**Kick-off: four-row transplanting robot for greenhouse flowers**

Growers still set flower plugs by hand, bent over the ridge, and can't find people to do it. We will build a self-driving robot that straddles a ridge, follows it unaided, takes seedlings from cell trays and plants four rows at once. We expect to make ten a year, each ordered by one grower whose beds differ from the next grower's. Repairs happen on site, with hand tools.

What it has to fit:
- Rows in two pairs: 100 mm within a pair, 274 mm between the inner rows.
- Ridges 40 to 160 mm high; furrow centres 1,100 to 1,300 mm apart.
- Two trays of 280 x 247 mm, up to 3 kg each when wet. Each has 16 x 14 cells at 16.7 mm pitch, 15 mm wide at the mouth, with a 6 mm drain hole; trays are 28 mm deep. The nursery can leave any columns unsown.
- An 1,800 mm greenhouse door, at any setting of the machine.

What it has to do:
- Plant at least 2,400 seedlings an hour between tray changes, at any spacing from 100 to 250 mm along the row.
- Make holes at least 40 mm deep. Firm soil resists with up to 65 N in each row.
- Never grip or pierce a shoot.
- Travel at 0.3 m/s or more between beds.
- Run 4 hours on a charge, at 24 V.
- Weigh no more than 80 kg, and stand no higher than 1,250 mm, so that the operator sees over it.
- Stop all powered motion from an emergency stop on either side.
- Live with dripping trays, wet soil and fertiliser. It won't be pressure washed.

We have our own assembly, machining and welding shop, with the usual outside suppliers for castings, sheet metal, mouldings, printed parts, gears, coatings, circuit boards and automation components.

The designer's answer:

**Pushing down on a light machine**

Four rows at 65 N need 260 N downward, and the soil pushes the same force back up into a machine that may weigh only 80 kg. That decides the layout as much as the seedlings do. The other loads are 6 kg of wet trays, and one wheel carrying half the machine on uneven ground, about 400 N.

A rotating planting wheel would be fast, but its circumference fixes the spacing, and growers want 100 to 250 mm. I choose a stop-and-plant cycle instead: four pointed beaks on one lifting frame go in together, open, and come out. At 2,400 plants an hour each cycle may take 6 s.

The robot runs on two driven rear wheels and two front casters, and steers by the difference in wheel speed. Four steered wheels would double the drives for a machine that mostly goes straight.

**Getting a plug out without touching the shoot**

At 16.7 mm pitch the leaves overlap, so a gripper from the front would have to enter the foliage. I push from behind instead. A 4 mm stainless pin passes the 6 mm drain hole and carries the plug out on a small spike. A printed fork then rises behind the root and strips the plug as the pin draws back. The plug tips into an open funnel and falls root first.

Six cells make exactly 100 mm, so both tubes of a pair meet cell centres at once. The pins keep to their four lines and the trays move: five steps sideways (83 mm of a 92 mm stroke) and thirteen down the slope (217 mm of 222 mm). Twelve columns of each tray are used, which gives 336 plants a load; the four inner columns stay unsown.

Laid flat, a tray and its travel would take 247 + 222 = 469 mm of length. At 60 degrees they take 235 mm, and the plugs leave towards the pipes. I take the slope.

**Three powered slides, one design**

Lift, feed and shift share one slider: a 50 x 40 mm aluminium channel, a 12 mm ball screw of 10 mm lead, a 1.5:1 belt and a 0.32 N m servo. Its thrust is 2π x 0.48 x 0.9 / 0.010 = 271 N, at 333 mm/s. The trays and their holder, about 8 kg, need 8 x 9.81 x sin 60° = 68 N up the slope. A ball screw runs back under load, so each servo has a brake. Separate profile rails take the side loads.

The lift needs most of its thrust. I limit its drive to 230 N downward; the frame's own weight adds about 40 N, so the beaks get 270 N against 260 N. I estimate that the casters leave the ground at 295 N. More thrust would only lift the robot.

**Beaks and tubes**

Each beak is a pair of 1.5 mm stainless jaws, laser-cut and bent, under a 32 mm PVC pipe. Its 28 mm bore passes a 15 mm plug, whose diagonal is 21 mm. A rod moving 6 mm on a 20 mm lever turns each jaw 17 degrees and opens the tips about 37 mm.

One 450 N electric cylinder serves two beaks, which I expect to need 330 N in soil. It stalls at 675 N, or 337 N a rod. With the rows at their widest, the 8 mm yoke between the rods then sees 337 x 58 / 133 mm³ = 147 MPa beside its middle hole, where 6061-T6 yields at 240 MPa or more. But one jammed beak could take all 675 N, or 294 MPa: before release the yoke must get thicker or the stall force lower, and fatigue at the hole be worked out. The 337 N also tries to push the beak's collar off the pipe, so two dog-point screws pass through the pipe wall: 337 / (2 x 4 x 2) = 21 MPa of bearing pressure, or 42 MPa if one jammed beak takes all 675 N, where rigid PVC yields at about 50.

The lift moves 110 mm while the funnels stand still. A spigot on a short hose slides in each planter's sleeve. It keeps 20 mm of overlap at the bottom, and leaves a 25 mm finger gap at the top.

**Wheels that stay out of the ridge**

A 120 mm gearmotor in line with the axle would reach 175 mm inboard of the tyre's middle, at the height of the ridge's flank. I put it above the tyre and drive down by chain, 2:1. Each wheel gets 24 N m, or 24 / 0.13 = 185 N of pull. Both together give 370 N, nearly half the weight of an 80 kg machine. At 30 rpm a 260 mm tyre runs at 0.41 m/s.

The axle runs in two sealed 6004 bearings, seated in 15 mm aluminium legs. Dowels locate the legs, one in a round hole and one in a slot, so the outer leg comes off for a tyre change and goes back square.

**A frame that fits the next grower**

A welded frame would suit one bed. I use 20 mm slot profile, sawn, counterbored and tapped: the slots are also the adjustment. The wheel outriggers slide 40 mm in and 100 mm out between stops. Two self-locking Tr 12 x 3 jacks wind cage and rack from 100 mm down to 60 mm up; four screws then clamp the cage.

At ten machines a year nothing should need its own tool. Plates are laser-cut, with small or threaded holes drilled afterwards. Bearing and nut blocks are milled from bar. Funnels, sleeves and covers are printed in PA12, which allows their curved passages; heat-set inserts take the screws. Drive covers are bent steel sheet, powder coated. Jaws, hinge pins, push rods and axles work wet, and are 304.

**Power, cables, assembly**

A 24 V, 20 Ah battery feeds a 70 A fuse, an isolator and a contactor. Either stop button takes the torque off the five drives, closes their brakes and cuts the small actuators. A depth camera finds the ridge. The trays may move only while every pin and fork reports home. Cables to the cage hang in loops that allow for its height range, and the lower carriage plate roofs the shift slider against drips.

Slot nuts go into the bars first. Then come the chassis ladder, caster legs, drive units, jacks, battery and controls. The cage closes round the planters and is lowered onto the jacks. The rack follows, then trays, tubes and camera. Each funnel is lined up with its pin standing in the fork. For a tyre change the drive cover, chain guard and chain come off before the outer leg.

**Check against the brief**

- Rows: met, at 137 and 237 mm each side of the middle, so 100 and 274 mm apart.
- Ridges: met, 20 to 180 mm (asked: 40 to 160) at a planting depth of 45 mm.
- Furrows: met. Drive wheels span 1,050 to 1,330 mm, casters 1,026 to 1,306 mm (asked: 1,100 to 1,300).
- Trays: both are carried, and fed with 68 N of 271 N. Whether every pin meets its drain hole, with 1 mm to spare all round, is to be tested.
- Door: met, 1,556 of 1,800 mm with the track fully out and both casters swung sideways.
- Height: met, 1,103 of 1,250 mm with the cage at its highest.
- Mass: estimated at 72 kg; to be weighed.
- Rate: to be tested. Picking takes 1.8 s and planting 1.2 s. A 250 mm advance, started and stopped at 1 m/s², takes 0.25 / 0.41 + 0.41 / 1 = 1.0 s. With 1.4 s for the fall and settling, a 5.4 s cycle gives about 2,670 an hour.
- Spacing: any distance can be commanded; wheel slip is to be tested.
- Depth of 40 mm at 65 N a row: 45 mm of travel is there, but the force is to be tested. Only 10 N is spare, before friction in guides and seals, and the casters lift soon after. More thrust would first need ballast over the casters, within the 80 kg. On a stone the lift stops and draws back.
- Shoots: nothing grips or pierces them. Whether every plug falls root first is to be tested.
- Travel speed: met, 0.41 m/s against 0.3.
- Following the ridge unaided: to be tested.
- Repairs on site: to be tested. The frame is screwed together, but the axle's bearings and the legs' dowels need a puller.
- Four hours: to be tested. 480 Wh allows 120 W on average; the real draw over a cycle has to be added up first.
- Emergency stops: one on each side, acting on every powered axis; to be tested.
- Drips and soil: seals, glands and drain holes are in place; to be tested, also with fertiliser on the bare aluminium, which may need anodising.

Two more trade-offs are mine. A load of 336 plants lasts only 8.4 minutes at 2,400 an hour, so the operator stays near; growers have yet to be asked if they can spare one. And the outriggers are least stiff with the track fully out, where their sag has to be measured, and their strength under 400 N on one wheel calculated.

design.py (build123d, millimetres) builds the pieces and their assembly, and ends with product, the parts list, where each made piece names the folder of its shop programs. Part 1 of 5:

FILE: design.py
"""Four-row seedling transplanting robot. It travels towards -y, casters first."""

import math
from collections import defaultdict
from contextlib import contextmanager
from typing import NamedTuple

from build123d import *


X, Y, Z = Vector(1, 0, 0), Vector(0, 1, 0), Vector(0, 0, 1)
BOTH = (-1, 1)

# ---------------------------------------------------------------- sizes

# Slot profile, 20 series: 6 mm slots for M5 nuts
P = 20
SLOT_W, SLOT_LIP, SLOT_DEPTH, SLOT_CAVITY, SLOT_SHOULDER = 6, 2, 6.5, 12, 2.9
CORE_BORE, PROFILE_R, PROFILE_WALL, END_TAP = 4.2, 1, 1.8, 14
HEAD_BORE, HEAD_DEPTH, BRACE_SCREW, BRACE_SEAT = 9, 7, 20, 7
NUT_L = 10
CLEAR = {3: 3.4, 4: 4.5, 5: 5.5, 6: 6.6}
PITCH = {3: 0.5, 4: 0.7, 5: 0.8, 6: 1}
PLATE, THIN_PLATE, EDGE_R, LEAD_IN = 5, 3, 3, 0.4
EDGE_BREAK = 0.3  # on cut edges that a hand meets; they are drawn square
SINK_D = 11.2  # for a countersunk screw ISO 10642 M5
ANGLE_LEGS, ANGLE_T, ANGLE_L, ANGLE_SCREWS = (70, 50), 8, 40, 14  # stock angle, for the jacks' feet and the pushers' brackets
FINGER_GAP = 25  # left where a powered part closes on another, ISO 13854

# Cage
CAGE_X, CAGE_Z0, CAGE_Z1 = 300, 255, 530  # centres of the corner cubes
CAGE_Y0, CAGE_Y1 = 10, 146
CAGE_BACK, CAGE_TOP = CAGE_Y1 + P / 2, CAGE_Z1 + P / 2
LINK_Z = 495
HEIGHT_RANGE = (-100, 60)  # for ridges 20 to 180 high
RISER_W, RISER_TOP = 30, LINK_Z - P / 2 + HEIGHT_RANGE[0]
RISER_SCREWS = (RISER_TOP - 7 - P, RISER_TOP - 7)
JACK_Y, JACK_D, JACK_LEAD, JACK_L, JACK_SEAT_D, JACK_JOURNAL = 235, 12, 3, 235, 10, 6  # Tr 12 x 3, self-locking
JACK_WHEEL_D, JACK_WHEEL_H, JACK_WASHER_T, JACK_NUT_L, JACK_FLANGE_T, JACK_PCD = 50, 18, 1.5, 25, 5, 27

# Chassis ladder, behind the cage
CHASSIS_X, CHASSIS_Z, SIDE_RAIL_X = 345, 290, 260
CHASSIS_TOP = CHASSIS_Z + P
BEAM_FACE = CAGE_BACK + PLATE
FRONT_BEAM_Y = BEAM_FACE + P / 2
OUTRIGGER_IN, CLAMP_STRIP_SCREWS = 90, range(210, 331, 2 * P)
OUTRIGGER_SCREWS = (CLAMP_STRIP_SCREWS[0], CLAMP_STRIP_SCREWS[-1])
TRACK_RANGE = (-40, 100)
TRACK_STOPS = (OUTRIGGER_SCREWS[1] + NUT_L - TRACK_RANGE[0], OUTRIGGER_SCREWS[0] - NUT_L - TRACK_RANGE[1])

# Caster legs
CASTER_X, CASTER_Y, CASTER_D, CASTER_W, CASTER_TRAIL = 553, 105, 180, 54, 35
CASTER_H, CASTER_PLATE, CASTER_PLATE_T, CASTER_HOLES = 217, (90, 110), 4, (70, 90)
CASTER_RIM_D, CASTER_HUB_W, FORK_W, FORK_T, FORK_TOP, CASTER_BOLT = 100, 50, 80, 3.5, 196, 12
CASTER_YAW = {1: -18, -1: 8}
PLATFORM_L, PLATFORM_BRACE, PLATFORM_SCREWS = 160, 100, (-52, 52)
PLATFORM_Z = CASTER_H + PLATE + P / 2
POST_X, POST_TOP = CASTER_X - PLATFORM_L / 2 + P / 2, 430
ARM_X, ARM_Z, ARM_L, ARM_BRACE = POST_X - P, CHASSIS_TOP + P, 105, 96

# Drive units; x from the middle of the tyre, outward
WHEEL_X, WHEEL_Y, WHEEL_D, WHEEL_W, RIM_D, HUB_D, HUB_W = 565, 530, 260, 66, 130, 40, 60
REAR_BEAM_Y = WHEEL_Y - 1.5 * P
AXLE_D, AXLE_COLLAR, KEY_W, KEY_DEPTH, KEY_SPAN = 20, 26, 6, 3.5, (-25, 45)
LEG_IN, LEG_OUT, LEG_T, LEG_W, LEG_R, LEG_STRAIGHT, LEG_SCREWS = -40, 60, 15, 100, 32, 50, 35
LEG_RELIEF_D, LEG_RELIEF, LEG_DOWELS, DOWEL_D, DOWEL_L = 32, 1.5, 20, 6.01, 20  # dowels 6 m6
DOWEL_TIGHT, DOWEL_SLIDING, DOWEL_DRILL = 5.98, 6.02, 5.8  # reamed in the legs and in the deck
DOWEL_SLOT = 2  # the straight of the slot that takes each leg's second dowel
DECK_Z, DECK_T, DECK_IN, DECK_W = CHASSIS_TOP - WHEEL_D / 2, 8, -108, 150
DECK_OUT, DECK_SLOT_SCREWS, DECK_WINDOW = LEG_OUT + LEG_T, -85, ((38, 59), (-32, 32))
CHAIN_X, CHAIN_PITCH, CHAIN_ROLLER, CHAIN_TEETH, CHAIN_CENTRES, CHAIN_LINKS = 47, 9.525, 6.35, (24, 12), 247, 70  # chain 06B
CHAIN_W, CHAIN_CLIP = 13.5, 3.3  # ISO 606: over the pins, and more on the outer side for the connecting link
SPROCKET_T, SPACER_L = 5.3, 6
GUARD_IN, GUARD_R, GUARD_TOP_W, GUARD_WALL, GUARD_SCREWS = 37, 45, 68, 1.5, (41.5, (105, 155))
GEAR_FACE, GEAR_SQUARE, GEAR_PCD, GEAR_BOSS, GEAR_SHAFT = 27, 80, 94, 32, 15
MOTOR_PLATE_W, MOTOR_PLATE_H, MOTOR_PLATE_T, MOTOR_PLATE_SCREWS, TENSION, GEAR_SLOT = 100, 105, 10, 42, 4, 7.2
GEAR_WASHER_D, GEAR_WASHER_BORE, GEAR_WASHER_T = 12, 6.4, 1.6  # ISO 7089 M6, over the slots
COVER_T, COVER_TOP, COVER_LOW, COVER_GAP, COVER_FLANGE = 1.5, 327, DECK_Z - 4, 1.6, 22
SKIRT_LOW, SKIRT_EDGE, ARCH_R, COVER_GLAND_Z = 30, -37, 25, 304
SKIRT_STAY_X, SKIRT_STAY_Z = LEG_IN - LEG_T - P / 2, 45
FACE_SCREWS, WRAP_SCREWS, FLANGE_SCREWS = (-81, 15), 55, (-81, 49)
GLAND_HOLE = {12: 12.3, 16: 16.3, 20: 20.3}

# Profile rails MGN12 and their blocks
RAIL_W, RAIL_H, RAIL_PITCH, RAIL_SEAT = 12, 8, 25, 3.5
BLOCK_W, BLOCK_L, BLOCK_H, BLOCK_HOLES, BLOCK_TAP = 27, 35, 13, (20, 15), 3.5
LIFT_RAIL, FEED_RAIL, SHIFT_RAIL = 245, 500, 150

# Slider, shared by lift, feed and shift: X towards the motor, Y up from the base, Z along the screw
CHANNEL_W, CHANNEL_H, CHANNEL_T, SCREW_Y, EAR_TOP = 50, 40, 3, 23, 53
END_BLOCK_L, END_BLOCK_PLAY, END_BLOCK_BORE, END_SCREW_Z, END_SCREW_Y = 24, 0.1, 18, 18, (11, 33)
HEAD_SCREWS, STRIP_W, STRIP_T, STRIP_SCREW_X, STRIP_SCREW_Z = (16, 13), 24, 1.5, 7, 19
NUT_BLOCK_W, NUT_BLOCK_L, NUT_BLOCK_Y, EAR_W, EAR_R, EAR_HOLES = 43, 30, (7, 37.5), 8, 4.5, (35, 16)
NUT_BLOCK_FLARE = (28, 32)  # below it the block is as narrow as the nut's flange, and passes the home sensor
BALL_SCREW_D, LEAD, JOURNAL_D, BALL_NUT_D, FLANGE_D, FLANGE_T, FLANGE_PCD = 12, 10, 8, 24, 40, 10, 32
BUFFER_D, BUFFER_H, BUFFER_X, BUFFER_Y = 8, 5, 15.5, 8  # four at the driven end, two at the home sensor's end
SERVO_X, SERVO_SQUARE, SERVO_L, SERVO_PILOT, SERVO_PCD, SERVO_SHAFT = 55.3, 40, 92, 30, 46, 25
PULLEY_TEETH, BELT_PITCH, BELT_W, BELT_T, BELT_Z, BELT_TENSION = (30, 20), 3, 9, 1.4, -14, 2  # belt HTD 186-3M
CASE_X, CASE_H, CASE_DEPTH, CASE_WALL = (-25, 85), 46, 25, 2
CASE_SCREWS = ((30.5, 23), (80.5, 7), (80.5, 39))
SERVO_COVER_X, SERVO_COVER_L, HOME_HOLE_X, GROMMET_D = 28, 108, 74, 5
HOME_PITCH, SEAL_W, TAIL_SEAL_W, WEEP_D = 0.5, 3, 6, 4
TAIL_SEAT = 6.5  # the bearing at the free end floats 0.5 before the floor of its seat
NUT_START = END_BLOCK_L + BUFFER_H + NUT_BLOCK_L / 2
STROKE = {"Lift": 110, "Feed": 222, "Shift": 92}
SLIDER_L = {axis: stroke + 2 * (END_BLOCK_L + BUFFER_H) + NUT_BLOCK_L + FLANGE_T for axis, stroke in STROKE.items()}

# Planter frame
ROWS, ROWS_X, ROW_Y = (1, 2, 3, 4), (-237, -137, 137, 237), 82
PAIR_X, ROW_GAP, ROW_ADJUST = (ROWS_X[2] + ROWS_X[3]) / 2, ROWS_X[3] - ROWS_X[2], 10
LIFT_X, LIFT_TOP, PLANTER_BAR_Z, LIFT_BLOCKS_Z, LIFT_SLOT_Z = 275, 510, 380, (404, 488), (430, 460)
LIFT_Y = CAGE_Y0 + P / 2 + BLOCK_H + PLATE + P / 2
LIFT_BASE_Y, LIFT_Z0 = LIFT_Y + P / 2 + PLATE + EAR_TOP, 291
LIFT_NUT_Z = LIFT_Z0 + NUT_START + STROKE["Lift"]

# Planters
PIPE_D, PIPE_WALL, SOCKET_PLAY, SOCKET_L = 32, 2, 0.3, 20
SLEEVE_Z, SLEEVE_TOP, SLEEVE_D, SLEEVE_LOW_D, SLEEVE_BORE, SLEEVE_STEP = 324, 505, 44, 38, 34, 81
SLEEVE_FLANGE_D, SLEEVE_FLANGE_T = 50, 8
LOCK_ANGLES, LOCK_R, LOCK_BOSS_D, LOCK_HOLE = (55, 125), 26, 13, 4.1  # set screws that key the pipe in its sockets
LOCK_THREAD, LOCK_L, DOG_D, DOG_L, LOCK_INSERT_D, LOCK_INSERT_L = 6, 12, 4, 3, 7, 8  # ISO 4028 M6 x 12 in a heat-set insert
FOOT_W, FOOT_H, FOOT_T, FOOT_SCREW = 22, 23, 4, 15
FEET = ((PLANTER_BAR_Z + P / 2, 1), (LIFT_TOP - 2 * P, -1))  # a sleeve's feet stand on the lower bar and hang under the upper one
HINGE_Z, HINGE_X, HINGE_D, HINGE_HOLE, HINGE_TAIL = 245, 20, 4, 4.2, 2.5
COLLAR_X, COLLAR_Y, COLLAR_Z, COLLAR_LEDGE, GUIDE_Z = 25, 18.5, (-13, 9), 4, (12, 24)
JAW_T, JAW_PLAY, JAW_ROOT, JAW_TIP, JAW_CHEEK, JAW_TIP_W = 1.5, 0.5, (16.5, -15.5), (0.2, -60), 36, 18
JAW_EAR, JAW_LEVER, JAW_FORK, JAW_PRONG, DRIVE_PIN, DRIVE_PIN_L = 5.5, 25, 17, 7, 4, 24
BEAK_STROKE, SOIL_FORCE = 6, 65  # mm of the push rods, newtons on each beak
JAW_OPEN = 2 * math.degrees(math.atan(BEAK_STROKE / 2 / HINGE_X))
ROD_D, ROD_Y, ROD_THREAD, ROD_STUD, ROD_END, LUG_D, LUG_H = 8, 30, 6, 24, 6, 16, 20
ROD_NUT, ROD_SETTING = 3, 2  # two nuts set each rod in the yoke, so that both beaks of a pair shut  #
YOKE_Z, YOKE_W, YOKE_T, PUSHER_W, PUSHER_L, PUSHER_SCREWS = 372, 18, 8, 36, 116, 12
PUSHER_FORCE = 450  # two beaks take 330 N to open in the soil
PUSHER_TOP = LIFT_TOP - P / 2 + ANGLE_SCREWS - ANGLE_T
SPRING_D, SPRING_WIRE, SPRING_FREE, SPRING_COILS = 10, 0.8, 33, 8
SPRING_L = YOKE_Z - ROD_NUT - SLEEVE_Z - LUG_H

# Rack: x across, v up the slope, w out of the trays' face
SLOPE, RACK_ORIGIN = 60, (0, 241, 756)
RACK = Pos(*RACK_ORIGIN) * Rot(SLOPE, 0, 0)
UP_SLOPE, NORMAL = Y.rotate(Axis.X, SLOPE), Z.rotate(Axis.X, SLOPE)
TRAY_W, COLUMNS, CELL_ROWS, COLUMNS_A_ROW = 280, 16, 14, 6
CELL_MOUTH, CELL_FLOOR, LEAF_HEIGHTS, LEAF_L, LEAF_W, PLANT_LEAN = 15, 9, (14, 22, 30), 15, 10, 0.4
CELL = ROW_GAP / COLUMNS_A_ROW
TRAY_RIM, TRAY_RIM_T, TRAY_DEPTH, DRAIN_D, RIM_SEAT = (TRAY_W - COLUMNS * CELL) / 2, 2, 28, 6, 5
TRAY_L = CELL_ROWS * CELL + 2 * TRAY_RIM
TRAY_X = ROWS_X[3] + (COLUMNS_A_ROW - COLUMNS) / 2 * CELL
EMPTY_ROWS = 3
PICK_V = TRAY_RIM + (EMPTY_ROWS - 0.5) * CELL
SHIFT_NOW, FEED_NOW = -(COLUMNS_A_ROW - 1) / 2 * CELL, 186
HOLDER_X, HOLDER_W, FEED_BLOCKS_V = 304, -TRAY_RIM_T - P / 2, (25, 190)
CLIP_D, CLIP_NOSE, CLIP_NOSE_W, CLIP_T, THUMB_D = 14, 6, 6, 2, 12
GAUGE_PLAY, GAUGE_TOOTH, GAUGE_SCREWS = 0.2, 11, 27  # the screws stand where no head's skid passes at any row gap
CARRIAGE_X, CARRIAGE_V, CARRIAGE_W = 330, (-185, 340), HOLDER_W - BLOCK_H
CROSS_T, CROSS_W, ROOF_X, ROOF_V = 5, 40, (-150, 140), -135
CROSS_TOP = CARRIAGE_W - P / 2
FEED_X, FEED_V0, FEED_LINK_W = -376, -172, 30
FEED_NUT_V = FEED_V0 + NUT_START + FEED_NOW
FRAME_X, FRAME_V, FRAME_W = (-505, 352), (-200, -65, 115), CROSS_TOP - CROSS_T - BLOCK_H - P / 2
SHIFT_BLOCK_X, SHIFT_V, SHIFT_X0 = 250, -102.5, NUT_START + STROKE["Shift"] / 2
STRINGER_X, STRINGER_V, STRINGER_W = SIDE_RAIL_X + P, (FRAME_V[0] - P / 2, 140), FRAME_W - 1.5 * P
BED_W, PLUNGER_BEAM_V = STRINGER_W - P / 2, 80
RACK_POSTS_Y, RACK_POST_Z0 = (290, 390), CHASSIS_Z - P - HEIGHT_RANGE[1]
GUSSET_POST, GUSSET_SLOPE, GUSSET_EDGE = (15, 45), (5, 45), 9
PLUNGER_W, PLUNGER_L, PLUNGER_STROKE, PLUNGER_ROD_END, PLUNGER_SCREWS = 20, 125, 80, 4, 7
PLUNGER_FACE = BED_W - P / 2 - THIN_PLATE
PIN_D, PIN_L, PIN_STUD, PIN_THREAD, SPIKE_D, SPIKE_L = 4, 72, 7, 11, 1.5, 8
PLUG_L = TRAY_DEPTH - 2
PLUG_OUT = PLUNGER_FACE + PLUNGER_ROD_END + PIN_L + PLUNGER_STROKE + PLUG_L  # the top of a plug that is pushed right out

# Tubes and heads
TUBE_W, CLAMP_V, CLAMP_L, CLAMP_D, CLAMP_SCREWS, CLAMP_END, CLAMP_TOP, CLAMP_SLIT = 46, -161, 30, 42, (31, 53), 61, 9, 2
CORNER_V = (ROW_Y - RACK_ORIGIN[1] - TUBE_W * NORMAL.Y) / UP_SLOPE.Y
CORNER_Z = RACK_ORIGIN[2] + CORNER_V * UP_SLOPE.Z + TUBE_W * NORMAL.Z
HOSE_R, HOSE_D, RIB_D, RIB_T, RIB_PITCH, CUFF_D, HOSE_CLIP_W = 60, 38, 43, 2.5, 5, 40, 8
SPIGOT_Z, CUP_Z, CUP_D, CUP_DEPTH, CUP_FLOOR = SLEEVE_TOP - STROKE["Lift"] - SOCKET_L, SLEEVE_TOP + FINGER_GAP, 44, 14, 12
HOSE_Z = CUP_Z + CUP_FLOOR
DROP_SENSOR_D, DROP_SENSOR_Z, DROP_SENSOR_L = 6, CUP_Z + CUP_FLOOR / 2, 28
BRACKET_W, BRACKET_X, BRACKET_TONGUE, BRACKET_SCREWS = 15, (20, 72), 31, (28, 43)
PIPE_V = (CLAMP_V - CLAMP_L / 2 - SOCKET_L, 8)
# A head's sizes run from the cell that it picks: y up the slope, z out of the tray
HEAD_W, HEAD_TIP_W, HEAD_WALL, HEAD_SOCKET_D, HEAD_TIP = 50, 40, 3, 38, (2, 112)
MOUTH_W, MOUTH_Y, LIP_Y, SCOOP_Z, CHEEK_Z = 42, -10, -12, 90, (55, 85)
SKID_W, SKID_Z, NOOK_W, PINCH_X, PINCH_L, PINCH_H = 8, (1, 10), 22, 23, 12, 8
PICKER_Y, PICKER_Z, PICKER_SIZE, PICKER_STROKE, PICKER_SCREWS, PICKER_ROD_END = -45, 18.5, (15, 22, 58), 30, 7.5, 6
FORK_SIZE, FORK_GAP, FORK_Z, FORK_NECK = (14, 14, 3), PIN_D + 2, 34, 4  # the stripper's fork rises 3 behind the root of the plug

# Camera
CAMERA_POST_TOP, CAMERA_AT, CAMERA_TILT = 668, (0, -42, 32), 30
CAMERA_SIZE, CAMERA_SCREWS, CAMERA_SOCKET_Y, CAMERA_HOOD, HOOD_BASE_T = (90, 25, 25), 22.5, 8, (98, 42, 42), 6

# Controls
BOX_Y, BOX_X, BOX_D, BOX_H, BOX_T, BOX_FLANGE, BOX_EAR, BOX_EAR_SCREWS = 276, 240, 170, 116, 2, 22, 70, 50
LID_SCREWS_X, LID_EDGE, LID_PLAY, GASKET_T, GASKET_GAP, BOX_PORT = range(-225, 226, 150), 12, 2, 3, 2, (50, 92)
LIFT_DRIVE_X = -54
BAYS = (152, 186, 220)  # the three outer places on each side of the control box, with glands behind them
DRIVE_SIZE, SOCKET_H, GLAND_LOW, GLAND_USB, GLAND_HIGH = (28, 90, 56), 4, 52, 80, 88
DEVICES = {  # size, sockets on top, and places on the floor of the control box
    "Wheel drive": (DRIVE_SIZE, 2, [(-BAYS[2], 0), (BAYS[2], 0)]),
    "Servo drive": (DRIVE_SIZE, 3, [(-BAYS[1], 0), (LIFT_DRIVE_X, 0), (BAYS[1], 0)]),
    "Fuse holder": ((28, 28, 56), 2, [(-BAYS[0], 44)]),
    "Busbar": ((28, 90, 56), 9, [(-BAYS[0], -17)]),
    "Contactor": ((50, 44, 56), 3, [(-103, 40)]),
    "Precharge": ((50, 28, 56), 2, [(-103, 0)]),
    "Converter": ((56, 44, 28), 2, [(-103, -40)]),
    "Computer": ((80, 100, 36), 6, [(5, 0)]),
    "Safety relay": ((23, 90, 56), 6, [(BAYS[0], 0)]),
}
BOARD_AT, BOARD_SIZE, BOARD_T, BOARD_HOLES, STANDOFF_L, PLUG_H = (92, 0), (80, 116), 1.6, (70, 106), 10, 8
BOARD_PLUGS = {"supply": (-24, 42), "left": (-17, -42), "right": (17, -42), "rack": (20, 42), "index": (-6, 42), "serial": (-27, -22)}
REAR_GLANDS = [(s * x, z) for s in BOTH for x in BAYS for z in (GLAND_LOW, GLAND_HIGH) if (s * x, z) != (-BAYS[1], GLAND_HIGH)]
FRONT_GLANDS = [(x, GLAND_LOW) for x in (LIFT_DRIVE_X, *(BOARD_AT[0] + BOARD_PLUGS[side][0] for side in ("left", "right")))]
USB_GLAND = (DEVICES["Computer"][2][0][0], -BOX_D / 2, GLAND_USB)
BATTERY_SIZE, BATTERY_Y, BATTERY_POST, BATTERY_LIP, STRAP_W, STRAP_FOOT = (260, 116, 135), 427, (-105, 38), 22, 40, 26
PAD_L, PAD_T, PAD_GAP = 200, 3, 2
STOP_BOX_X, STOP_BOX_Y, STOP_BOX, STOP_BOX_WALL, STOP_LID_T, BUTTON_HOLE = 315, 470, (60, 80, 146), 3, 4, 22.5
STOP_BOX_GLAND_Y, STOP_BOX_SCREWS, STOP_LID_SCREWS, STOP_PLATE_T, STOP_PLATE_SCREWS = -16, (36, 56), (48, 68), 6, 8
STOP_BOX_GLANDS, SWITCH_Z = {-1: (24, GLAND_LOW, GLAND_HIGH), 1: (GLAND_LOW, GLAND_HIGH)}, (70, 112)
JUNCTION_L, JUNCTION_PORTS, JUNCTION_SCREWS, JUNCTION_X, PORT_L = 110, (-35, -21, -7, 7, 21, 35), 48, 70, 8
SENSOR_SIZE, SENSOR_SCREW, SOIL_SENSOR_X, INDEX_V = (36, 18, 15), -10, 0, 55  # the soil sensor and its lead stay between the inner planters at any row gap
TIE_W, TIE_T, TIE_ROOM, TIES_POST_Z, TIES_BAR_X, TIES_RACK_V = 4.5, 1.2, 5, (556, 636), (-262, -62), (-135, -35, 45)
POST_TIE_ROOM, POST_TIES_Z, FRONT_TIE_Z = 10, (522, 640), 475

BALL_BEARINGS = {"608": (8, 12.5, 22, 7), "6001": (12, 17.1, 28, 8), "6004": (20, 27, 42, 12)}  # bore, inner ring, outside, width
SEAT_GRIP, SEAT_PLAY = 0.01, 0.02  # a tight seat is this much under its outer ring, M7; a sliding one this much over, G7


def rack_post_top(y):
    """The top of a rack post, which stops just under the stringer."""
    under = (RACK * Pos(0, 0, STRINGER_W - P)).position
    return math.floor(under.Z + (y - P / 2 - under.Y) * math.tan(math.radians(SLOPE)))


class Bar(NamedTuple):
    """A length of slot profile, w by h, from start to end along its axis. A bore is (station, offset, side of the screw's head); a drilling is (point, way, size, depth)."""

    w: float
    h: float
    start: float
    end: float
    bores: list = []
    tapped: str = ""
    plain: list = []
    mitred: bool = False
    drillings: list = []


def bores(stations, side, offsets=(0,)):
    return [(s, o, side) for s in stations for o in offsets]


def mirrored(*values):
    return [s * v for v in values for s in BOTH]


TWO = (-P / 2, P / 2)
STUB_L = CASTER_HOLES[1] // 2 - P
STAY_BORES = [ARM_Z + z for z in TWO]
STRINGER_BORES = (SHIFT_V - P / 2, SHIFT_V + P / 2, PLUNGER_BEAM_V)
BARS = {
    "Front beam": Bar(P, 2 * P, -CHASSIS_X, CHASSIS_X, bores(mirrored(SIDE_RAIL_X), -X, TWO), plain=bores(mirrored(*CLAMP_STRIP_SCREWS), -Y)),
    "Rear beam": Bar(P, 2 * P, -CHASSIS_X, CHASSIS_X, bores(mirrored(SIDE_RAIL_X), X, TWO) + bores(mirrored(*OUTRIGGER_SCREWS), -X, TWO)),
    "Side rail": Bar(P, 2 * P, FRONT_BEAM_Y + P / 2, REAR_BEAM_Y - P / 2, bores(RACK_POSTS_Y, X, TWO), "both"),
    "Caster outrigger": Bar(P, 2 * P, OUTRIGGER_IN, POST_X + P / 2, bores([ARM_X, POST_X], X, TWO)),
    "Caster arm": Bar(P, 2 * P, BEAM_FACE - ARM_L, BEAM_FACE, bores([CASTER_Y], X, TWO), "end"),
    "Arm brace": Bar(P, 2 * P, 0, ARM_BRACE * math.sqrt(2) - P, mitred=True),
    "Post stay": Bar(P, 2 * P, CASTER_Y + P / 2, BEAM_FACE, tapped="both"),
    "Left caster post": Bar(P, P, PLATFORM_Z - P / 2, POST_TOP, bores([PLATFORM_Z], X) + bores(STAY_BORES, -Y)),
    "Right caster post": Bar(P, P, PLATFORM_Z - P / 2, POST_TOP, bores([PLATFORM_Z], X) + bores(STAY_BORES, Y)),
    "Platform brace": Bar(P, P, 0, PLATFORM_BRACE * math.sqrt(2) - P, mitred=True),
    "Platform side": Bar(P, P, -PLATFORM_L / 2, PLATFORM_L / 2, bores([PLATFORM_L / 2 - P / 2], X), plain=bores([P / 2 - PLATFORM_L / 2], X)),
    "Platform stub": Bar(P, P, P / 2, P / 2 + STUB_L, drillings=[((0, 0, 0), Z, CLEAR[5], STUB_L)]),
    "Platform middle": Bar(P, P, P - PLATFORM_L / 2, PLATFORM_L / 2 - P, tapped="start"),
    "Platform end": Bar(P, P, P / 2 - CASTER_HOLES[1] / 2, CASTER_HOLES[1] / 2 - P / 2, tapped="both"),
    "Drive outrigger": Bar(2 * P, 2 * P, OUTRIGGER_IN - WHEEL_X, LEG_IN - LEG_T, tapped="end"),
    "Skirt stay": Bar(P, P, -DECK_W / 2, DECK_W / 2, bores(TWO, X), "both"),
    "Cage front post": Bar(P, P, CAGE_Z0 + P / 2, CAGE_Z1 - P / 2, tapped="both"),
    "Cage rear post": Bar(P, P, CAGE_Z0 + P / 2, CAGE_Z1 - P / 2, bores([LINK_Z], X), "both"),
    "Cage long bar": Bar(P, P, P / 2 - CAGE_X, CAGE_X - P / 2, tapped="both"),
    "Cage head bar": Bar(P, P, P / 2 - CAGE_X, CAGE_X - P / 2, bores(TWO, X), "both"),
    "Cage short bar": Bar(P, P, CAGE_Y0 + P / 2, CAGE_Y1 - P / 2, tapped="both"),
    "Camera post": Bar(P, 2 * P, CAGE_TOP, CAMERA_POST_TOP, tapped="both"),
    "Lift upright": Bar(P, 2 * P, CAGE_Z0 - P / 2, CAGE_TOP, bores([CAGE_Z0, CAGE_Z1], X, TWO)),
    "Lift side bar": Bar(P, P, PLANTER_BAR_Z - P / 2, LIFT_TOP, bores([PLANTER_BAR_Z, LIFT_TOP - 1.5 * P, LIFT_TOP - P / 2], X)),
    "Lift top bar": Bar(P, 2 * P, P / 2 - LIFT_X, LIFT_X - P / 2, tapped="both"),
    "Planter bar": Bar(P, P, P / 2 - LIFT_X, LIFT_X - P / 2, tapped="both"),
    "Rack link": Bar(P, P, CAGE_BACK, RACK_POSTS_Y[0] + P / 2, bores(RACK_POSTS_Y[:1], X), "start", drillings=[((0, P / 2, JACK_Y - CAGE_BACK), -Y, JACK_JOURNAL + 0.2, P)]),
    "Rack front post": Bar(P, P, RACK_POST_Z0, rack_post_top(RACK_POSTS_Y[0])),
    "Rack rear post": Bar(P, P, RACK_POST_Z0, rack_post_top(RACK_POSTS_Y[1])),
    "Left stringer": Bar(P, 2 * P, *STRINGER_V, bores(STRINGER_BORES, X, [-P / 2])),
    "Right stringer": Bar(P, 2 * P, *STRINGER_V, bores(STRINGER_BORES, X, [P / 2])),
    "Shift bed": Bar(P, 2 * P, P / 2 - STRINGER_X, STRINGER_X - P / 2, tapped="both"),
    "Plunger beam": Bar(P, P, P / 2 - STRINGER_X, STRINGER_X - P / 2, tapped="both"),
    "Rack cross bar": Bar(P, P, FRAME_X[0] + P / 2, FRAME_X[1] - P / 2, bores(mirrored(STRINGER_X), X), "both"),
    "Rack side bar": Bar(P, P, FRAME_V[0] - P / 2, FRAME_V[2] + P / 2, bores(FRAME_V, X)),
    "Carriage side bar": Bar(P, P, *CARRIAGE_V),
    "Carriage top bar": Bar(P, P, -CARRIAGE_X - P / 2, CARRIAGE_X + P / 2, bores(mirrored(CARRIAGE_X), X)),  # under the side bars, a finger's gap from the holder
    "Holder long bar": Bar(P, P, -HOLDER_X - P / 2, HOLDER_X + P / 2, bores(mirrored(HOLDER_X), X)),
    "Holder side bar": Bar(P, P, RIM_SEAT, TRAY_L - RIM_SEAT, tapped="both"),
}


# ---------------------------------------------------------------- features

HOLE_TABLE = []  # the round holes of the piece that was built last, for the programs that make it
CUT = Mode.SUBTRACT
FROM_BASE = (Align.CENTER, Align.CENTER, Align.MIN)


def grid(xs, ys, z=0):
    return [(x, y, z) for x in xs for y in ys]


def square(w, h, z=0, at=(0, 0)):
    """Four points on the corners of a rectangle."""
    return [(at[0] + x, at[1] + y, z) for x in mirrored(w / 2) for y in mirrored(h / 2)]


def rectangle(xs, ys, z, r=0):
    (x0, x1), (y0, y1) = sorted(xs), sorted(ys)
    return Pos(0, 0, z) * outline([(x0, y0, r), (x1, y0, r), (x1, y1, r), (x0, y1, r)])


def block(xs, ys, zs, mode=Mode.ADD, r=0):
    """A box between two values on each axis, its upright edges rounded by r."""
    extrude(rectangle(xs, ys, min(zs), r), max(zs) - min(zs), dir=Z, mode=mode)


def rounds(d, length, points, way=Z, mode=Mode.ADD):
    with Locations(*[Plane(p, z_dir=way) for p in points]):
        Cylinder(d / 2, length, align=FROM_BASE, mode=mode)


def holes(d, depth, points, way=Z, **note):
    rounds(d, depth, points, way, CUT)
    HOLE_TABLE.extend(dict(at=Vector(p), way=way, d=d, depth=depth, **note) for p in points)


def tapped(d, depth, points, way=Z, through=False):
    """Metric threads, drilled three pitches deeper if they are blind."""
    if not through:
        rounds(d - PITCH[d], depth + 3 * PITCH[d], points, way, CUT)
    holes(d, depth, points, way, tap=True, through=through)


def countersunk(depth, points):
    """Holes for M5 screws whose heads lie flush with the top of a plate."""
    holes(CLEAR[5], depth, points, -Z, sink=SINK_D)
    with Locations(*points):
        Cone(CLEAR[5] / 2, SINK_D / 2, (SINK_D - CLEAR[5]) / 2, align=(Align.CENTER, Align.CENTER, Align.MAX), mode=CUT)


def outline(points):
    """A sketch through corners (x, y) or (x, y, radius)."""
    with BuildSketch(mode=Mode.PRIVATE) as face:
        Polygon(*[p[:2] for p in points], align=None)
        for r in sorted({p[2] for p in points if len(p) > 2 and p[2]}):
            corners = [Vector(p[:2]) for p in points if len(p) > 2 and p[2] == r]
            fillet([v for v in face.vertices() if any((Vector(v) - c).length < 1e-6 for c in corners)], r)
    return face.sketch


def plate(points, t, r=EDGE_R):
    extrude(outline([p if len(p) > 2 else (*p, r) for p in points]), t, dir=Z)


def slots(w, length, points, depth, angle=0):
    with BuildSketch(mode=Mode.PRIVATE) as face:
        with Locations(*[p[:2] for p in points]):
            SlotCenterToCenter(length, w, rotation=angle)
    extrude(face.sketch, depth, dir=Z, mode=CUT)


def turned(points, mode=Mode.ADD):
    """Revolves corners (radius, z) about Z."""
    revolve(Plane.XZ * outline(points), Axis.Z, mode=mode)


def folded(points, t, r):
    """The section of a sheet whose middle runs through the points, bent with inner radius r."""
    spots = [Vector(p) for p in points]
    ways = [(b - a).normalized() for a, b in zip(spots, spots[1:])]
    sides = {1: [], -1: []}
    for k, spot in enumerate(spots):
        a, b = ways[max(k - 1, 0)], ways[min(k, len(ways) - 1)]
        across, turn = Z.cross(a + b) / (1 + a.dot(b)) * t / 2, a.cross(b).Z
        for s in BOTH:
            q = spot + across * s
            sides[s].append((q.X, q.Y, 0 if abs(turn) < 1e-6 else r if turn * s > 0 else r + t))
    return outline(sides[-1] + sides[1][::-1])


def hexagon(flats, zs, mode=Mode.ADD):
    with BuildSketch(Plane.XY.offset(zs[0]), mode=Mode.PRIVATE) as face:
        RegularPolygon(flats / 2, 6, major_radius=False)
    extrude(face.sketch, zs[1] - zs[0], mode=mode)


def polar(r, angle, at=(0, 0)):
    return (at[0] + r * math.cos(math.radians(angle)), at[1] + r * math.sin(math.radians(angle)))


def quarter_turn(points, k):
    for _ in range(k):
        points = [(-p[1], p[0], *p[2:]) for p in points]
    return points


def cores(size):
    return [P * k - (size - P) / 2 for k in range(round(size / P))]


def profile_loops(w, h):
    """The outline of a slot profile and the void between its cores."""
    mouth, cavity = SLOT_W / 2, SLOT_CAVITY / 2
    floor = cavity - SLOT_DEPTH + SLOT_SHOULDER
    half = [(mouth, 0), (mouth, SLOT_LIP), (cavity, SLOT_LIP), (cavity, SLOT_SHOULDER), (floor, SLOT_DEPTH)]
    outer, void = [], []
    for k, (a, b) in enumerate([(w / 2, h / 2), (h / 2, w / 2)] * 2):
        side = [(a, b, PROFILE_R)]
        for c in cores(2 * a)[::-1]:
            side += [(c + x, b - y) for x, y in half] + [(c - x, b - y) for x, y in half[::-1]]
        outer += quarter_turn(side, k)
        if a > P / 2:
            neck, root = P / 2 - cavity - 1.4, b - P / 2 + floor
            flank = [(SLOT_DEPTH, root), (neck, root + SLOT_DEPTH - neck), (neck, b - PROFILE_WALL)]
            void += quarter_turn([(SLOT_DEPTH, SLOT_DEPTH)] * (b > P / 2) + flank + [(-x, y) for x, y in flank[::-1]], k)
    return outer, void


def bore_axis(bar, station, offset, side):
    """Where a cross bore meets the face on that side, and the thickness behind it."""
    thick = bar.w if side.X else bar.h
    return side * thick / 2 + (Y if side.X else X) * offset + Z * (station - bar.start), thick


def brace_feet(bar):
    """Where the screws of a 45 degree brace cross its mitred ends, and the way their heads face."""
    x = bar.w / 2 - BRACE_SCREW / math.sqrt(2)
    return [(Vector(x, y, z + way * -x), (X + Z * way).normalized()) for z, way in ((0, 1), (bar.end, -1)) for y in cores(bar.h)]


def profile_bar(bar):
    length, spare = bar.end - bar.start, P * bar.mitred
    outer, void = profile_loops(bar.w, bar.h)
    with BuildPart() as part:
        with BuildSketch(Plane.XY.offset(-spare)):
            add(outline(outer))
            with Locations(*grid(cores(bar.w), cores(bar.h))):
                Circle(CORE_BORE / 2, mode=CUT)
            if void:
                add(outline(void), mode=CUT)
        extrude(amount=length + 2 * spare)
        if bar.mitred:
            split(bisect_by=Plane((0, 0, 0), z_dir=X + Z))
            split(bisect_by=Plane((0, 0, length), z_dir=X - Z))
            for foot, way in brace_feet(bar):
                holes(HEAD_BORE, P, [foot + way * (BRACE_SEAT + P)], -way)
                holes(CLEAR[5], 2 * BRACE_SEAT, [foot + way * BRACE_SEAT], -way)
        for name, z, way in (("start", 0, Z), ("end", length, -Z)):
            if bar.tapped in (name, "both"):
                holes(5, END_TAP, grid(cores(bar.w), cores(bar.h), z), way, tap=True, through=False)
        for bore in bar.bores + bar.plain:
            mouth, thick = bore_axis(bar, *bore)
            if bore in bar.bores:
                holes(HEAD_BORE, HEAD_DEPTH, [mouth], -bore[2])
            holes(CLEAR[5], thick, [mouth], -bore[2])
        for point, way, d, depth in bar.drillings:
            holes(d, depth, [point], way, jig=True)
    return part.part


# ---------------------------------------------------------------- made pieces: profile bars

def make_front_beam():
    return profile_bar(BARS["Front beam"])


def make_rear_beam():
    return profile_bar(BARS["Rear beam"])


def make_side_rail():
    return profile_bar(BARS["Side rail"])


def make_caster_outrigger():
    return profile_bar(BARS["Caster outrigger"])


def make_caster_arm():
    return profile_bar(BARS["Caster arm"])


def make_arm_brace():
    return profile_bar(BARS["Arm brace"])


def make_post_stay():
    return profile_bar(BARS["Post stay"])


def make_left_caster_post():
    return profile_bar(BARS["Left caster post"])


def make_right_caster_post():
    return profile_bar(BARS["Right caster post"])


def make_platform_brace():
    return profile_bar(BARS["Platform brace"])


def make_platform_side():
    return profile_bar(BARS["Platform side"])


def make_platform_stub():
    return profile_bar(BARS["Platform stub"])


def make_platform_middle():
    return profile_bar(BARS["Platform middle"])


def make_platform_end():
    return profile_bar(BARS["Platform end"])


def make_drive_outrigger():
    return profile_bar(BARS["Drive outrigger"])


def make_skirt_stay():
    return profile_bar(BARS["Skirt stay"])


def make_cage_front_post():
    return profile_bar(BARS["Cage front post"])


def make_cage_rear_post():
    return profile_bar(BARS["Cage rear post"])


def make_cage_long_bar():
    return profile_bar(BARS["Cage long bar"])


def make_cage_head_bar():
    return profile_bar(BARS["Cage head bar"])


def make_cage_short_bar():
    return profile_bar(BARS["Cage short bar"])


def make_camera_post():
    return profile_bar(BARS["Camera post"])


def make_lift_upright():
    return profile_bar(BARS["Lift upright"])


def make_lift_side_bar():
    return profile_bar(BARS["Lift side bar"])


def make_lift_top_bar():
    return profile_bar(BARS["Lift top bar"])


def make_planter_bar():
    return profile_bar(BARS["Planter bar"])


def make_rack_link():
    return profile_bar(BARS["Rack link"])


def make_rack_front_post():
    return profile_bar(BARS["Rack front post"])


def make_rack_rear_post():
    return profile_bar(BARS["Rack rear post"])


def make_left_stringer():
    return profile_bar(BARS["Left stringer"])


def make_right_stringer():
    return profile_bar(BARS["Right stringer"])


def make_shift_bed():
    return profile_bar(BARS["Shift bed"])


def make_plunger_beam():
    return profile_bar(BARS["Plunger beam"])


def make_rack_cross_bar():
    return profile_bar(BARS["Rack cross bar"])


def make_rack_side_bar():
    return profile_bar(BARS["Rack side bar"])


def make_carriage_side_bar():
    return profile_bar(BARS["Carriage side bar"])


def make_carriage_top_bar():
    return profile_bar(BARS["Carriage top bar"])


def make_holder_long_bar():
    return profile_bar(BARS["Holder long bar"])


def make_holder_side_bar():
    return profile_bar(BARS["Holder side bar"])


# ---------------------------------------------------------------- made pieces: running gear


def make_platform_plate():
    with BuildPart() as part:
        block(mirrored(PLATFORM_L / 2), mirrored(CASTER_PLATE[1] / 2), (0, PLATE), r=EDGE_R)
        holes(CLEAR[5], PLATE, square(*CASTER_HOLES) + grid(PLATFORM_SCREWS, [0]))
    return part.part


def make_clamp_strip():
    with BuildPart() as part:
        block((OUTRIGGER_SCREWS[0] - 8, OUTRIGGER_SCREWS[1] + 8), TWO, (0, PLATE), r=EDGE_R)
        holes(CLEAR[5], PLATE, grid(CLAMP_STRIP_SCREWS, [0]))
    return part.part


def make_riser():
    """Stands on the front beam; the cage slides on it and is clamped to it."""
    with BuildPart() as part:
        block(mirrored(RISER_W / 2), (-P, RISER_TOP - CHASSIS_Z), (0, PLATE), r=EDGE_R)
        countersunk(PLATE, grid([0], TWO, PLATE))
        holes(CLEAR[5], PLATE, grid([0], [z - CHASSIS_Z for z in RISER_SCREWS], PLATE), -Z)
    return part.part


ANGLE_HOLES = [(0, ANGLE_SCREWS + P / 2 + y, ANGLE_L / 2 + z) for y in TWO for z in TWO]


def angle_piece():
    """A length of the stock angle. Its short leg is screwed to both slots of a bar."""
    (a, b), t = ANGLE_LEGS, ANGLE_T
    extrude(outline([(0, 0), (a, 0), (a, t), (t, t), (t, b), (0, b)]), ANGLE_L, dir=Z)
    holes(CLEAR[5], t, ANGLE_HOLES, X)


def make_jack_foot():
    x = CAGE_X - SIDE_RAIL_X - P / 2
    with BuildPart() as part:
        angle_piece()
        holes(JACK_D + 1, ANGLE_T, [(x, 0, ANGLE_L / 2)], Y)
        tapped(4, ANGLE_T, [(x, 0, ANGLE_L / 2 + z) for z in mirrored(JACK_PCD / 2)], Y, through=True)
    return part.part


LEGS_X = (LEG_IN - LEG_T / 2, LEG_OUT + LEG_T / 2)
DECK_LEG_HOLES, DECK_DOWELS = grid(LEGS_X, mirrored(LEG_SCREWS)), grid(LEGS_X, mirrored(LEG_DOWELS))
DECK_DOWEL_HOLES, DECK_DOWEL_SLOTS = grid(LEGS_X, [-LEG_DOWELS], DECK_T), grid(LEGS_X, [LEG_DOWELS], DECK_T)
DECK_MOTOR_HOLES = grid([GEAR_FACE + MOTOR_PLATE_T / 2], mirrored(MOTOR_PLATE_SCREWS))
GEAR_HOLES = square(GEAR_PCD / math.sqrt(2), GEAR_PCD / math.sqrt(2))
GEAR_HEIGHT = CHAIN_CENTRES - DECK_Z - DECK_T
FLANGE_Y = DECK_W / 2 + COVER_T - 13


def make_deck():
    """A dowel in a round hole places each leg; a second one in a slot squares it, whatever the distance between the two."""
    with BuildPart() as part:
        block((DECK_IN, DECK_OUT), mirrored(DECK_W / 2), (0, DECK_T), r=EDGE_R)
        holes(DOWEL_SLIDING, DECK_T, DECK_DOWEL_HOLES, -Z, ream=True)
        slots(DOWEL_SLIDING, DOWEL_SLOT, DECK_DOWEL_SLOTS, DECK_T, 90)
        chamfer([edge for mouth in part.faces().sort_by(Axis.Z)[-1].inner_wires() for edge in mouth.edges()], LEAD_IN)
        block(*DECK_WINDOW, (0, DECK_T), CUT, r=4)
        holes(CLEAR[6], DECK_T, DECK_LEG_HOLES)
        holes(CLEAR[5], DECK_T, DECK_MOTOR_HOLES + grid([DECK_SLOT_SCREWS], TWO))
        for s in BOTH:
            tapped(4, 9, grid(FACE_SCREWS, [s * DECK_W / 2], DECK_T / 2), -Y * s)
        tapped(4, 9, grid([DECK_IN], mirrored(WRAP_SCREWS), DECK_T / 2), X)
        tapped(4, 9, grid([DECK_OUT], mirrored(WRAP_SCREWS), DECK_T / 2), -X)
    return part.part


def make_wheel_leg():
    """With its screws and dowels out, the outer leg slides off its bearing by hand, and the wheel comes out."""
    _, _, seat, width = BALL_BEARINGS["6004"]
    with BuildPart() as part:
        knee = DECK_Z - LEG_STRAIGHT
        lean = math.degrees(math.atan2(knee, LEG_W / 2) - math.acos(LEG_R / math.hypot(LEG_W / 2, knee)))
        x, y = polar(LEG_R, lean)
        with BuildSketch():
            Polygon((x, y), (LEG_W / 2, knee), (LEG_W / 2, DECK_Z), (-LEG_W / 2, DECK_Z), (-LEG_W / 2, knee), (-x, y), align=None)
            Circle(LEG_R)
        extrude(amount=LEG_T)
        holes(seat + SEAT_PLAY, width, [(0, 0, LEG_T)], -Z)  # bearing 6004
        holes(LEG_RELIEF_D, width + LEG_RELIEF, [(0, 0, LEG_T)], -Z)
        chamfer([e for e in part.edges().filter_by(GeomType.CIRCLE).group_by(Axis.Z)[-1] if e.is_closed], LEAD_IN)
        holes(CLEAR[5], LEG_T, square(P, P, LEG_T, (0, DECK_Z - P)), -Z)
        holes(CLEAR[4], LEG_T, grid(mirrored(GUARD_SCREWS[0]), GUARD_SCREWS[1], LEG_T), -Z)
        tapped(5, LEG_T, grid(TWO, [SKIRT_STAY_Z]), through=True)
        tapped(6, 14, grid(mirrored(LEG_SCREWS), [DECK_Z], LEG_T / 2), -Y)
        dowels, deep, r = grid(mirrored(LEG_DOWELS), [DECK_Z], LEG_T / 2), DOWEL_L - DECK_T + 1, DOWEL_DRILL / 2
        holes(DOWEL_TIGHT, deep, dowels, -Y, ream=True)
        rounds(2 * r, deep + 0.5, dowels, -Y, CUT)
        with Locations(*[Plane(Vector(p) - Y * (deep + 0.5), z_dir=-Y) for p in dowels]):  # the drill's point
            Cone(r, 0, 0.6 * r, align=(Align.CENTER, Align.CENTER, Align.MIN), mode=CUT)
    return part.part


def make_motor_plate():
    with BuildPart() as part:
        plate([(-MOTOR_PLATE_W / 2, 0, 0), (MOTOR_PLATE_W / 2, 0, 0), (MOTOR_PLATE_W / 2, MOTOR_PLATE_H), (-MOTOR_PLATE_W / 2, MOTOR_PLATE_H)], MOTOR_PLATE_T, 8)
        slots(GEAR_BOSS + 0.5, TENSION, [(0, GEAR_HEIGHT)], MOTOR_PLATE_T, 90)
        slots(GEAR_SLOT, TENSION, [(x, y + GEAR_HEIGHT) for x, y, _ in GEAR_HOLES], MOTOR_PLATE_T, 90)
        tapped(5, 11, grid(mirrored(MOTOR_PLATE_SCREWS), [0], MOTOR_PLATE_T / 2), Y)
    return part.part


def guard_holes(s):
    return [(LEG_OUT, s * GUARD_SCREWS[0], z) for z in GUARD_SCREWS[1]]


def chain_guard(s):
    """One half of the black case round the chain. It slides out under the drive's face, with the wheel in place."""
    inside, top, w = GUARD_IN, COVER_LOW - 1, GUARD_WALL
    lean = math.degrees(math.atan2(GUARD_R - GUARD_TOP_W / 2, top))

    def side(less):
        (y, z), half = polar(GUARD_R - less, lean), GUARD_TOP_W / 2 - less
        with BuildSketch(Plane.YZ.offset(inside + less), mode=Mode.PRIVATE) as face:
            Polygon((y, z), (half, top), (-half, top), (-y, z), align=None)
            Circle(GUARD_R - less)
        return dict(to_extrude=face.sketch, amount=LEG_OUT - inside - 2 * less, dir=X)

    with BuildPart() as part:
        extrude(**side(0))
        with BuildSketch(Plane.YZ.offset(LEG_OUT)):
            for _, y, z in guard_holes(s):
                SlotCenterPoint((y - s * 5, z), (y, z), 11)
        extrude(amount=-10)
        extrude(**side(w), mode=CUT)
        holes(HUB_D + 3, w, [(inside, 0, 0)], X)
        holes(AXLE_COLLAR + 4, w, [(LEG_OUT, 0, 0)], -X)
        block((inside, LEG_OUT), (s * 0.3, -s * GUARD_R), (-GUARD_R, top), CUT)
        holes(5, 8, guard_holes(s), -X)  # heat-set inserts M4
    return part.part


def make_chain_guard_a():
    return chain_guard(-1)


def make_chain_guard_b():
    return chain_guard(1)


AXLE_ENDS = (LEG_IN - BALL_BEARINGS["6004"][3], LEG_OUT + BALL_BEARINGS["6004"][3])


def axle_profile():
    (a, b), r, c = AXLE_ENDS, AXLE_D / 2, 0.8
    return [(0, a), (r - c, a), (r, a + c), (r, LEG_IN), (AXLE_COLLAR / 2, LEG_IN), (AXLE_COLLAR / 2, -HUB_W / 2), (r, -HUB_W / 2), (r, b - c), (r - c, b), (0, b)]


def key_shape(height):
    """The key's outline, on the floor of its keyway."""
    with BuildSketch(Plane((AXLE_D / 2 - KEY_DEPTH, 0, sum(KEY_SPAN) / 2), x_dir=Z, z_dir=X), mode=Mode.PRIVATE) as face:
        SlotOverall(KEY_SPAN[1] - KEY_SPAN[0], KEY_W)
    return dict(to_extrude=face.sketch, amount=height)


def make_axle():
    with BuildPart() as part:
        turned(axle_profile())
        extrude(**key_shape(KEY_W), mode=CUT)  # key DIN 6885 A 6 x 6
    return part.part


def make_axle_spacer():
    with BuildPart() as part:
        rounds(AXLE_COLLAR, SPACER_L, [(0, 0, 0)])
        holes(AXLE_D + 0.5, SPACER_L, [(0, 0, 0)])
    return part.part


def make_drive_cover():
    a, b, top = DECK_IN - COVER_T / 2, DECK_OUT + COVER_T / 2, COVER_TOP - COVER_T / 2
    with BuildPart() as part:
        extrude(Plane.XZ * folded([(a, COVER_LOW), (a, top), (b, top), (b, COVER_LOW)], COVER_T, COVER_T), DECK_W / 2 + COVER_T, both=True)
        for x, way in ((DECK_IN, -X), (DECK_OUT, X)):
            holes(CLEAR[4], COVER_T, grid([x], mirrored(WRAP_SCREWS), DECK_Z + DECK_T / 2), way)
        holes(CLEAR[4], COVER_T, grid(FLANGE_SCREWS, mirrored(FLANGE_Y), COVER_TOP), -Z)
        holes(GLAND_HOLE[16], COVER_T, [(DECK_IN, 0, COVER_GLAND_Z)], -X)
        block((DECK_IN - 2 * COVER_T, DECK_IN), mirrored(P + 1), (0, DECK_Z + 1), CUT)  # over the outrigger
    return part.part

def drive_face(s):
    y, top = s * (DECK_W + COVER_T) / 2, COVER_TOP - 1.5 * COVER_T
    a, b = DECK_IN + COVER_GAP, DECK_OUT - COVER_GAP
    with BuildPart() as part:
        extrude(Plane.YZ.offset(a) * folded([(y, SKIRT_LOW), (y, top), (y - s * COVER_FLANGE, top)], COVER_T, COVER_T), b - a, dir=X)
        notch = outline([(SKIRT_EDGE, 0), (DECK_OUT, 0), (DECK_OUT, COVER_LOW), (SKIRT_EDGE, COVER_LOW, ARCH_R)])
        extrude(Plane.XZ * notch, DECK_W, both=True, mode=CUT)
        holes(CLEAR[4], COVER_T, grid(FACE_SCREWS, [s * DECK_W / 2], DECK_Z + DECK_T / 2), Y * s)
        holes(CLEAR[5], COVER_T, [(SKIRT_STAY_X, s * DECK_W / 2, SKIRT_STAY_Z)], Y * s)
        holes(5.4, COVER_T, grid(FLANGE_SCREWS, [s * FLANGE_Y], COVER_TOP - COVER_T), -Z)  # clinch nuts M4
    return part.part


def make_drive_face_a():
    return drive_face(-1)


def make_drive_face_b():
    return drive_face(1)


# ---------------------------------------------------------------- made pieces: sliders

INSIDE_W = CHANNEL_W - 2 * CHANNEL_T
HEAD_HOLES = square(2 * HEAD_SCREWS[0], 2 * HEAD_SCREWS[1], 0, (0, SCREW_Y))
SERVO_HOLES = [(*polar(SERVO_PCD / 2, a), 0) for a in (45, 225)]
FLANGE_HOLES = [polar(FLANGE_PCD / 2, a) for a in (30, 150, 210, 330)]
FEET_Z = {"Lift": (2 * P, SLIDER_L["Lift"] - 2 * P), "Shift": (2 * P, SLIDER_L["Shift"] - 2 * P), "Feed": [v - FEED_V0 for v in FRAME_V[1:]]}


def end_blocks_z(axis):
    return (0, SLIDER_L[axis] - END_BLOCK_L)


def home_z(axis):
    return SLIDER_L[axis] - END_BLOCK_L - BUFFER_H - FLANGE_T / 2


def channel(axis):
    with BuildPart() as part:
        block(mirrored(CHANNEL_W / 2), (0, CHANNEL_H), (0, SLIDER_L[axis]))
        block(mirrored(INSIDE_W / 2), (CHANNEL_T, CHANNEL_H), (0, SLIDER_L[axis]), CUT)
        holes(CLEAR[5], CHANNEL_T, [(x, 0, z) for x in TWO for z in FEET_Z[axis]], Y)
        for s in BOTH:
            holes(CLEAR[4], CHANNEL_T, [(s * CHANNEL_W / 2, y, z + END_SCREW_Z) for y in END_SCREW_Y for z in end_blocks_z(axis)], -X * s)
        holes(5, CHANNEL_T, [(CHANNEL_W / 2, SCREW_Y, home_z(axis))], -X, tap=True, through=True, pitch=HOME_PITCH)  # sensor M5 x 0.5
        holes(WEEP_D, CHANNEL_T, [(CHANNEL_W / 2, CHANNEL_T + WEEP_D / 2 + 0.5, END_BLOCK_L + WEEP_D / 2)], -X)  # drains the lowest corner
    return part.part


def cover_strip(axis):
    with BuildPart() as part:
        block(mirrored(STRIP_W / 2), (0, SLIDER_L[axis]), (0, STRIP_T), r=1)
        holes(CLEAR[3], STRIP_T, grid(mirrored(STRIP_SCREW_X), [z + STRIP_SCREW_Z for z in end_blocks_z(axis)]))
    return part.part


def make_lift_channel():
    return channel("Lift")


def make_feed_channel():
    return channel("Feed")


def make_shift_channel():
    return channel("Shift")


def make_lift_strip():
    return cover_strip("Lift")


def make_feed_strip():
    return cover_strip("Feed")


def make_shift_strip():
    return cover_strip("Shift")


def end_block(seat, bore_depth):
    half = (INSIDE_W - END_BLOCK_PLAY) / 2
    block(mirrored(half), (CHANNEL_T, CHANNEL_H), (0, END_BLOCK_L), r=1)
    holes(seat, 2 * BALL_BEARINGS["608"][3], [(0, SCREW_Y, 0)])
    holes(END_BLOCK_BORE, bore_depth, [(0, SCREW_Y, 0)])
    with Locations((0, SCREW_Y, 0)):
        Cone(seat / 2 + LEAD_IN, seat / 2, LEAD_IN, align=FROM_BASE, mode=CUT)
    for s in BOTH:
        tapped(4, 7, grid([s * half], END_SCREW_Y, END_SCREW_Z), -X * s)
    tapped(3, 5.5, grid(mirrored(STRIP_SCREW_X), [CHANNEL_H], STRIP_SCREW_Z), -Y)


def make_bearing_block():
    with BuildPart() as part:
        end_block(BALL_BEARINGS["608"][2] - SEAT_GRIP, END_BLOCK_L)  # two bearings 608, and a shaft seal 12 x 18 x 3
        tapped(4, 9, HEAD_HOLES)
    return part.part


def make_tail_block():
    """Closed at the back; its bearing slides as screw and channel grow."""
    with BuildPart() as part:
        end_block(BALL_BEARINGS["608"][2] + SEAT_PLAY, TAIL_SEAT + BALL_BEARINGS["608"][3] + 3)
    return part.part


def make_nut_block():
    half, (low, high) = NUT_BLOCK_W / 2, NUT_BLOCK_Y
    waist = [(FLANGE_D / 2, low, 1), (FLANGE_D / 2, NUT_BLOCK_FLARE[0], EAR_R), (half, NUT_BLOCK_FLARE[1])]
    side = waist + [(half, EAR_TOP), (half - EAR_W, EAR_TOP), (half - EAR_W, high, EAR_R)]
    with BuildPart() as part:
        extrude(outline(side + [(-p[0], *p[1:]) for p in side[::-1]]), NUT_BLOCK_L, dir=Z)
        holes(BALL_NUT_D + 0.2, NUT_BLOCK_L, [(0, SCREW_Y, NUT_BLOCK_L)], -Z)
        chamfer([e for e in part.edges().filter_by(GeomType.CIRCLE).group_by(Axis.Z)[-1] if e.is_closed], LEAD_IN)
        tapped(4, 8, [(x, y + SCREW_Y, NUT_BLOCK_L) for x, y in FLANGE_HOLES], -Z)
        tapped(4, 9, [(x, EAR_TOP, z + NUT_BLOCK_L / 2) for x, z, _ in square(*EAR_HOLES)], -Y)
    return part.part


def make_head_plate():
    with BuildPart() as part:
        block(CASE_X, (0, CASE_H), (0, PLATE), r=EDGE_R)
        holes(END_BLOCK_BORE, PLATE, [(0, SCREW_Y, 0)])
        slots(SERVO_PILOT + 0.3, BELT_TENSION, [(SERVO_X, SCREW_Y)], PLATE)  # servo flange 40 mm; it slides to tension the belt
        slots(CLEAR[4], BELT_TENSION, [(x + SERVO_X, y + SCREW_Y) for x, y, _ in SERVO_HOLES], PLATE)
        holes(CLEAR[4], PLATE, HEAD_HOLES)
        holes(CLEAR[3], PLATE, [(x, y, 0) for x, y in CASE_SCREWS])
    return part.part


def make_belt_case():
    w, bosses = CASE_WALL, [(x, y, 0) for x, y in CASE_SCREWS]
    with BuildPart() as part:
        block(CASE_X, (0, CASE_H), (0, CASE_DEPTH), r=EDGE_R)
        chamfer(part.edges().group_by(Axis.Z)[0], 1)
        block((CASE_X[0] + w, CASE_X[1] - w), (w, CASE_H - w), (w, CASE_DEPTH), CUT, r=1)
        rounds(7, CASE_DEPTH, bosses)
        holes(CLEAR[3], CASE_DEPTH, bosses)
        holes(WEEP_D, w, [(CASE_X[1] - w - WEEP_D / 2 - 0.5, 14, 0)])  # drain
    return part.part


def make_servo_cover():
    w, bosses = CASE_WALL, [(x, y, 0) for x, y in CASE_SCREWS]
    with BuildPart() as part:
        block((SERVO_COVER_X, CASE_X[1]), (0, CASE_H), (0, SERVO_COVER_L), r=EDGE_R)
        chamfer(part.edges().group_by(Axis.Z)[-1], 1)
        block((SERVO_COVER_X + w, CASE_X[1] - w), (w, CASE_H - w), (0, SERVO_COVER_L - w), CUT, r=1)
        rounds(6.6, 12, bosses[:1])
        rounds(8, 12, bosses[1:])
        holes(4, 8, bosses)  # heat-set inserts M3
        holes(GLAND_HOLE[16], w, [(SERVO_X, SCREW_Y, SERVO_COVER_L)], -Z)
        holes(GROMMET_D, w, [(HOME_HOLE_X, SCREW_Y, SERVO_COVER_L)], -Z)
    return part.part


# ---------------------------------------------------------------- made pieces: planters


def make_lift_block_plate():
    with BuildPart() as part:
        block((LIFT_X - CAGE_X - 8, 15), (-15, LIFT_BLOCKS_Z[1] - LIFT_BLOCKS_Z[0] + 15), (0, PLATE), r=EDGE_R)
        holes(CLEAR[3], PLATE, [p for z in LIFT_BLOCKS_Z for p in square(*BLOCK_HOLES, 0, (0, z - LIFT_BLOCKS_Z[0]))])
        holes(CLEAR[5], PLATE, grid([LIFT_X - CAGE_X], [z - LIFT_BLOCKS_Z[0] for z in LIFT_SLOT_Z]))
    return part.part


def make_lift_link():
    with BuildPart() as part:
        block(mirrored(CHANNEL_W / 2), (-NUT_BLOCK_L / 2, LIFT_TOP - LIFT_NUT_Z), (0, PLATE), r=EDGE_R)
        holes(CLEAR[4], PLATE, square(*EAR_HOLES))
        holes(CLEAR[5], PLATE, square(P, P, 0, (0, LIFT_TOP - P - LIFT_NUT_Z)))
    return part.part


PUSHER_Y = ROW_Y + ROD_Y
PIPE_BORE, SOCKET_D = PIPE_D - 2 * PIPE_WALL, PIPE_D + SOCKET_PLAY
PLANTER_PIPE_Z = (HINGE_Z + COLLAR_Z[0] + COLLAR_LEDGE, SLEEVE_Z + SOCKET_L)
LOCK_WAYS = [Vector(polar(1, a)) for a in LOCK_ANGLES]
SLEEVE_LOCK_Z, COLLAR_LOCK_Z = SLEEVE_Z + SOCKET_L / 2, HINGE_Z + GUIDE_Z[1] - LOCK_BOSS_D / 2 - 0.5
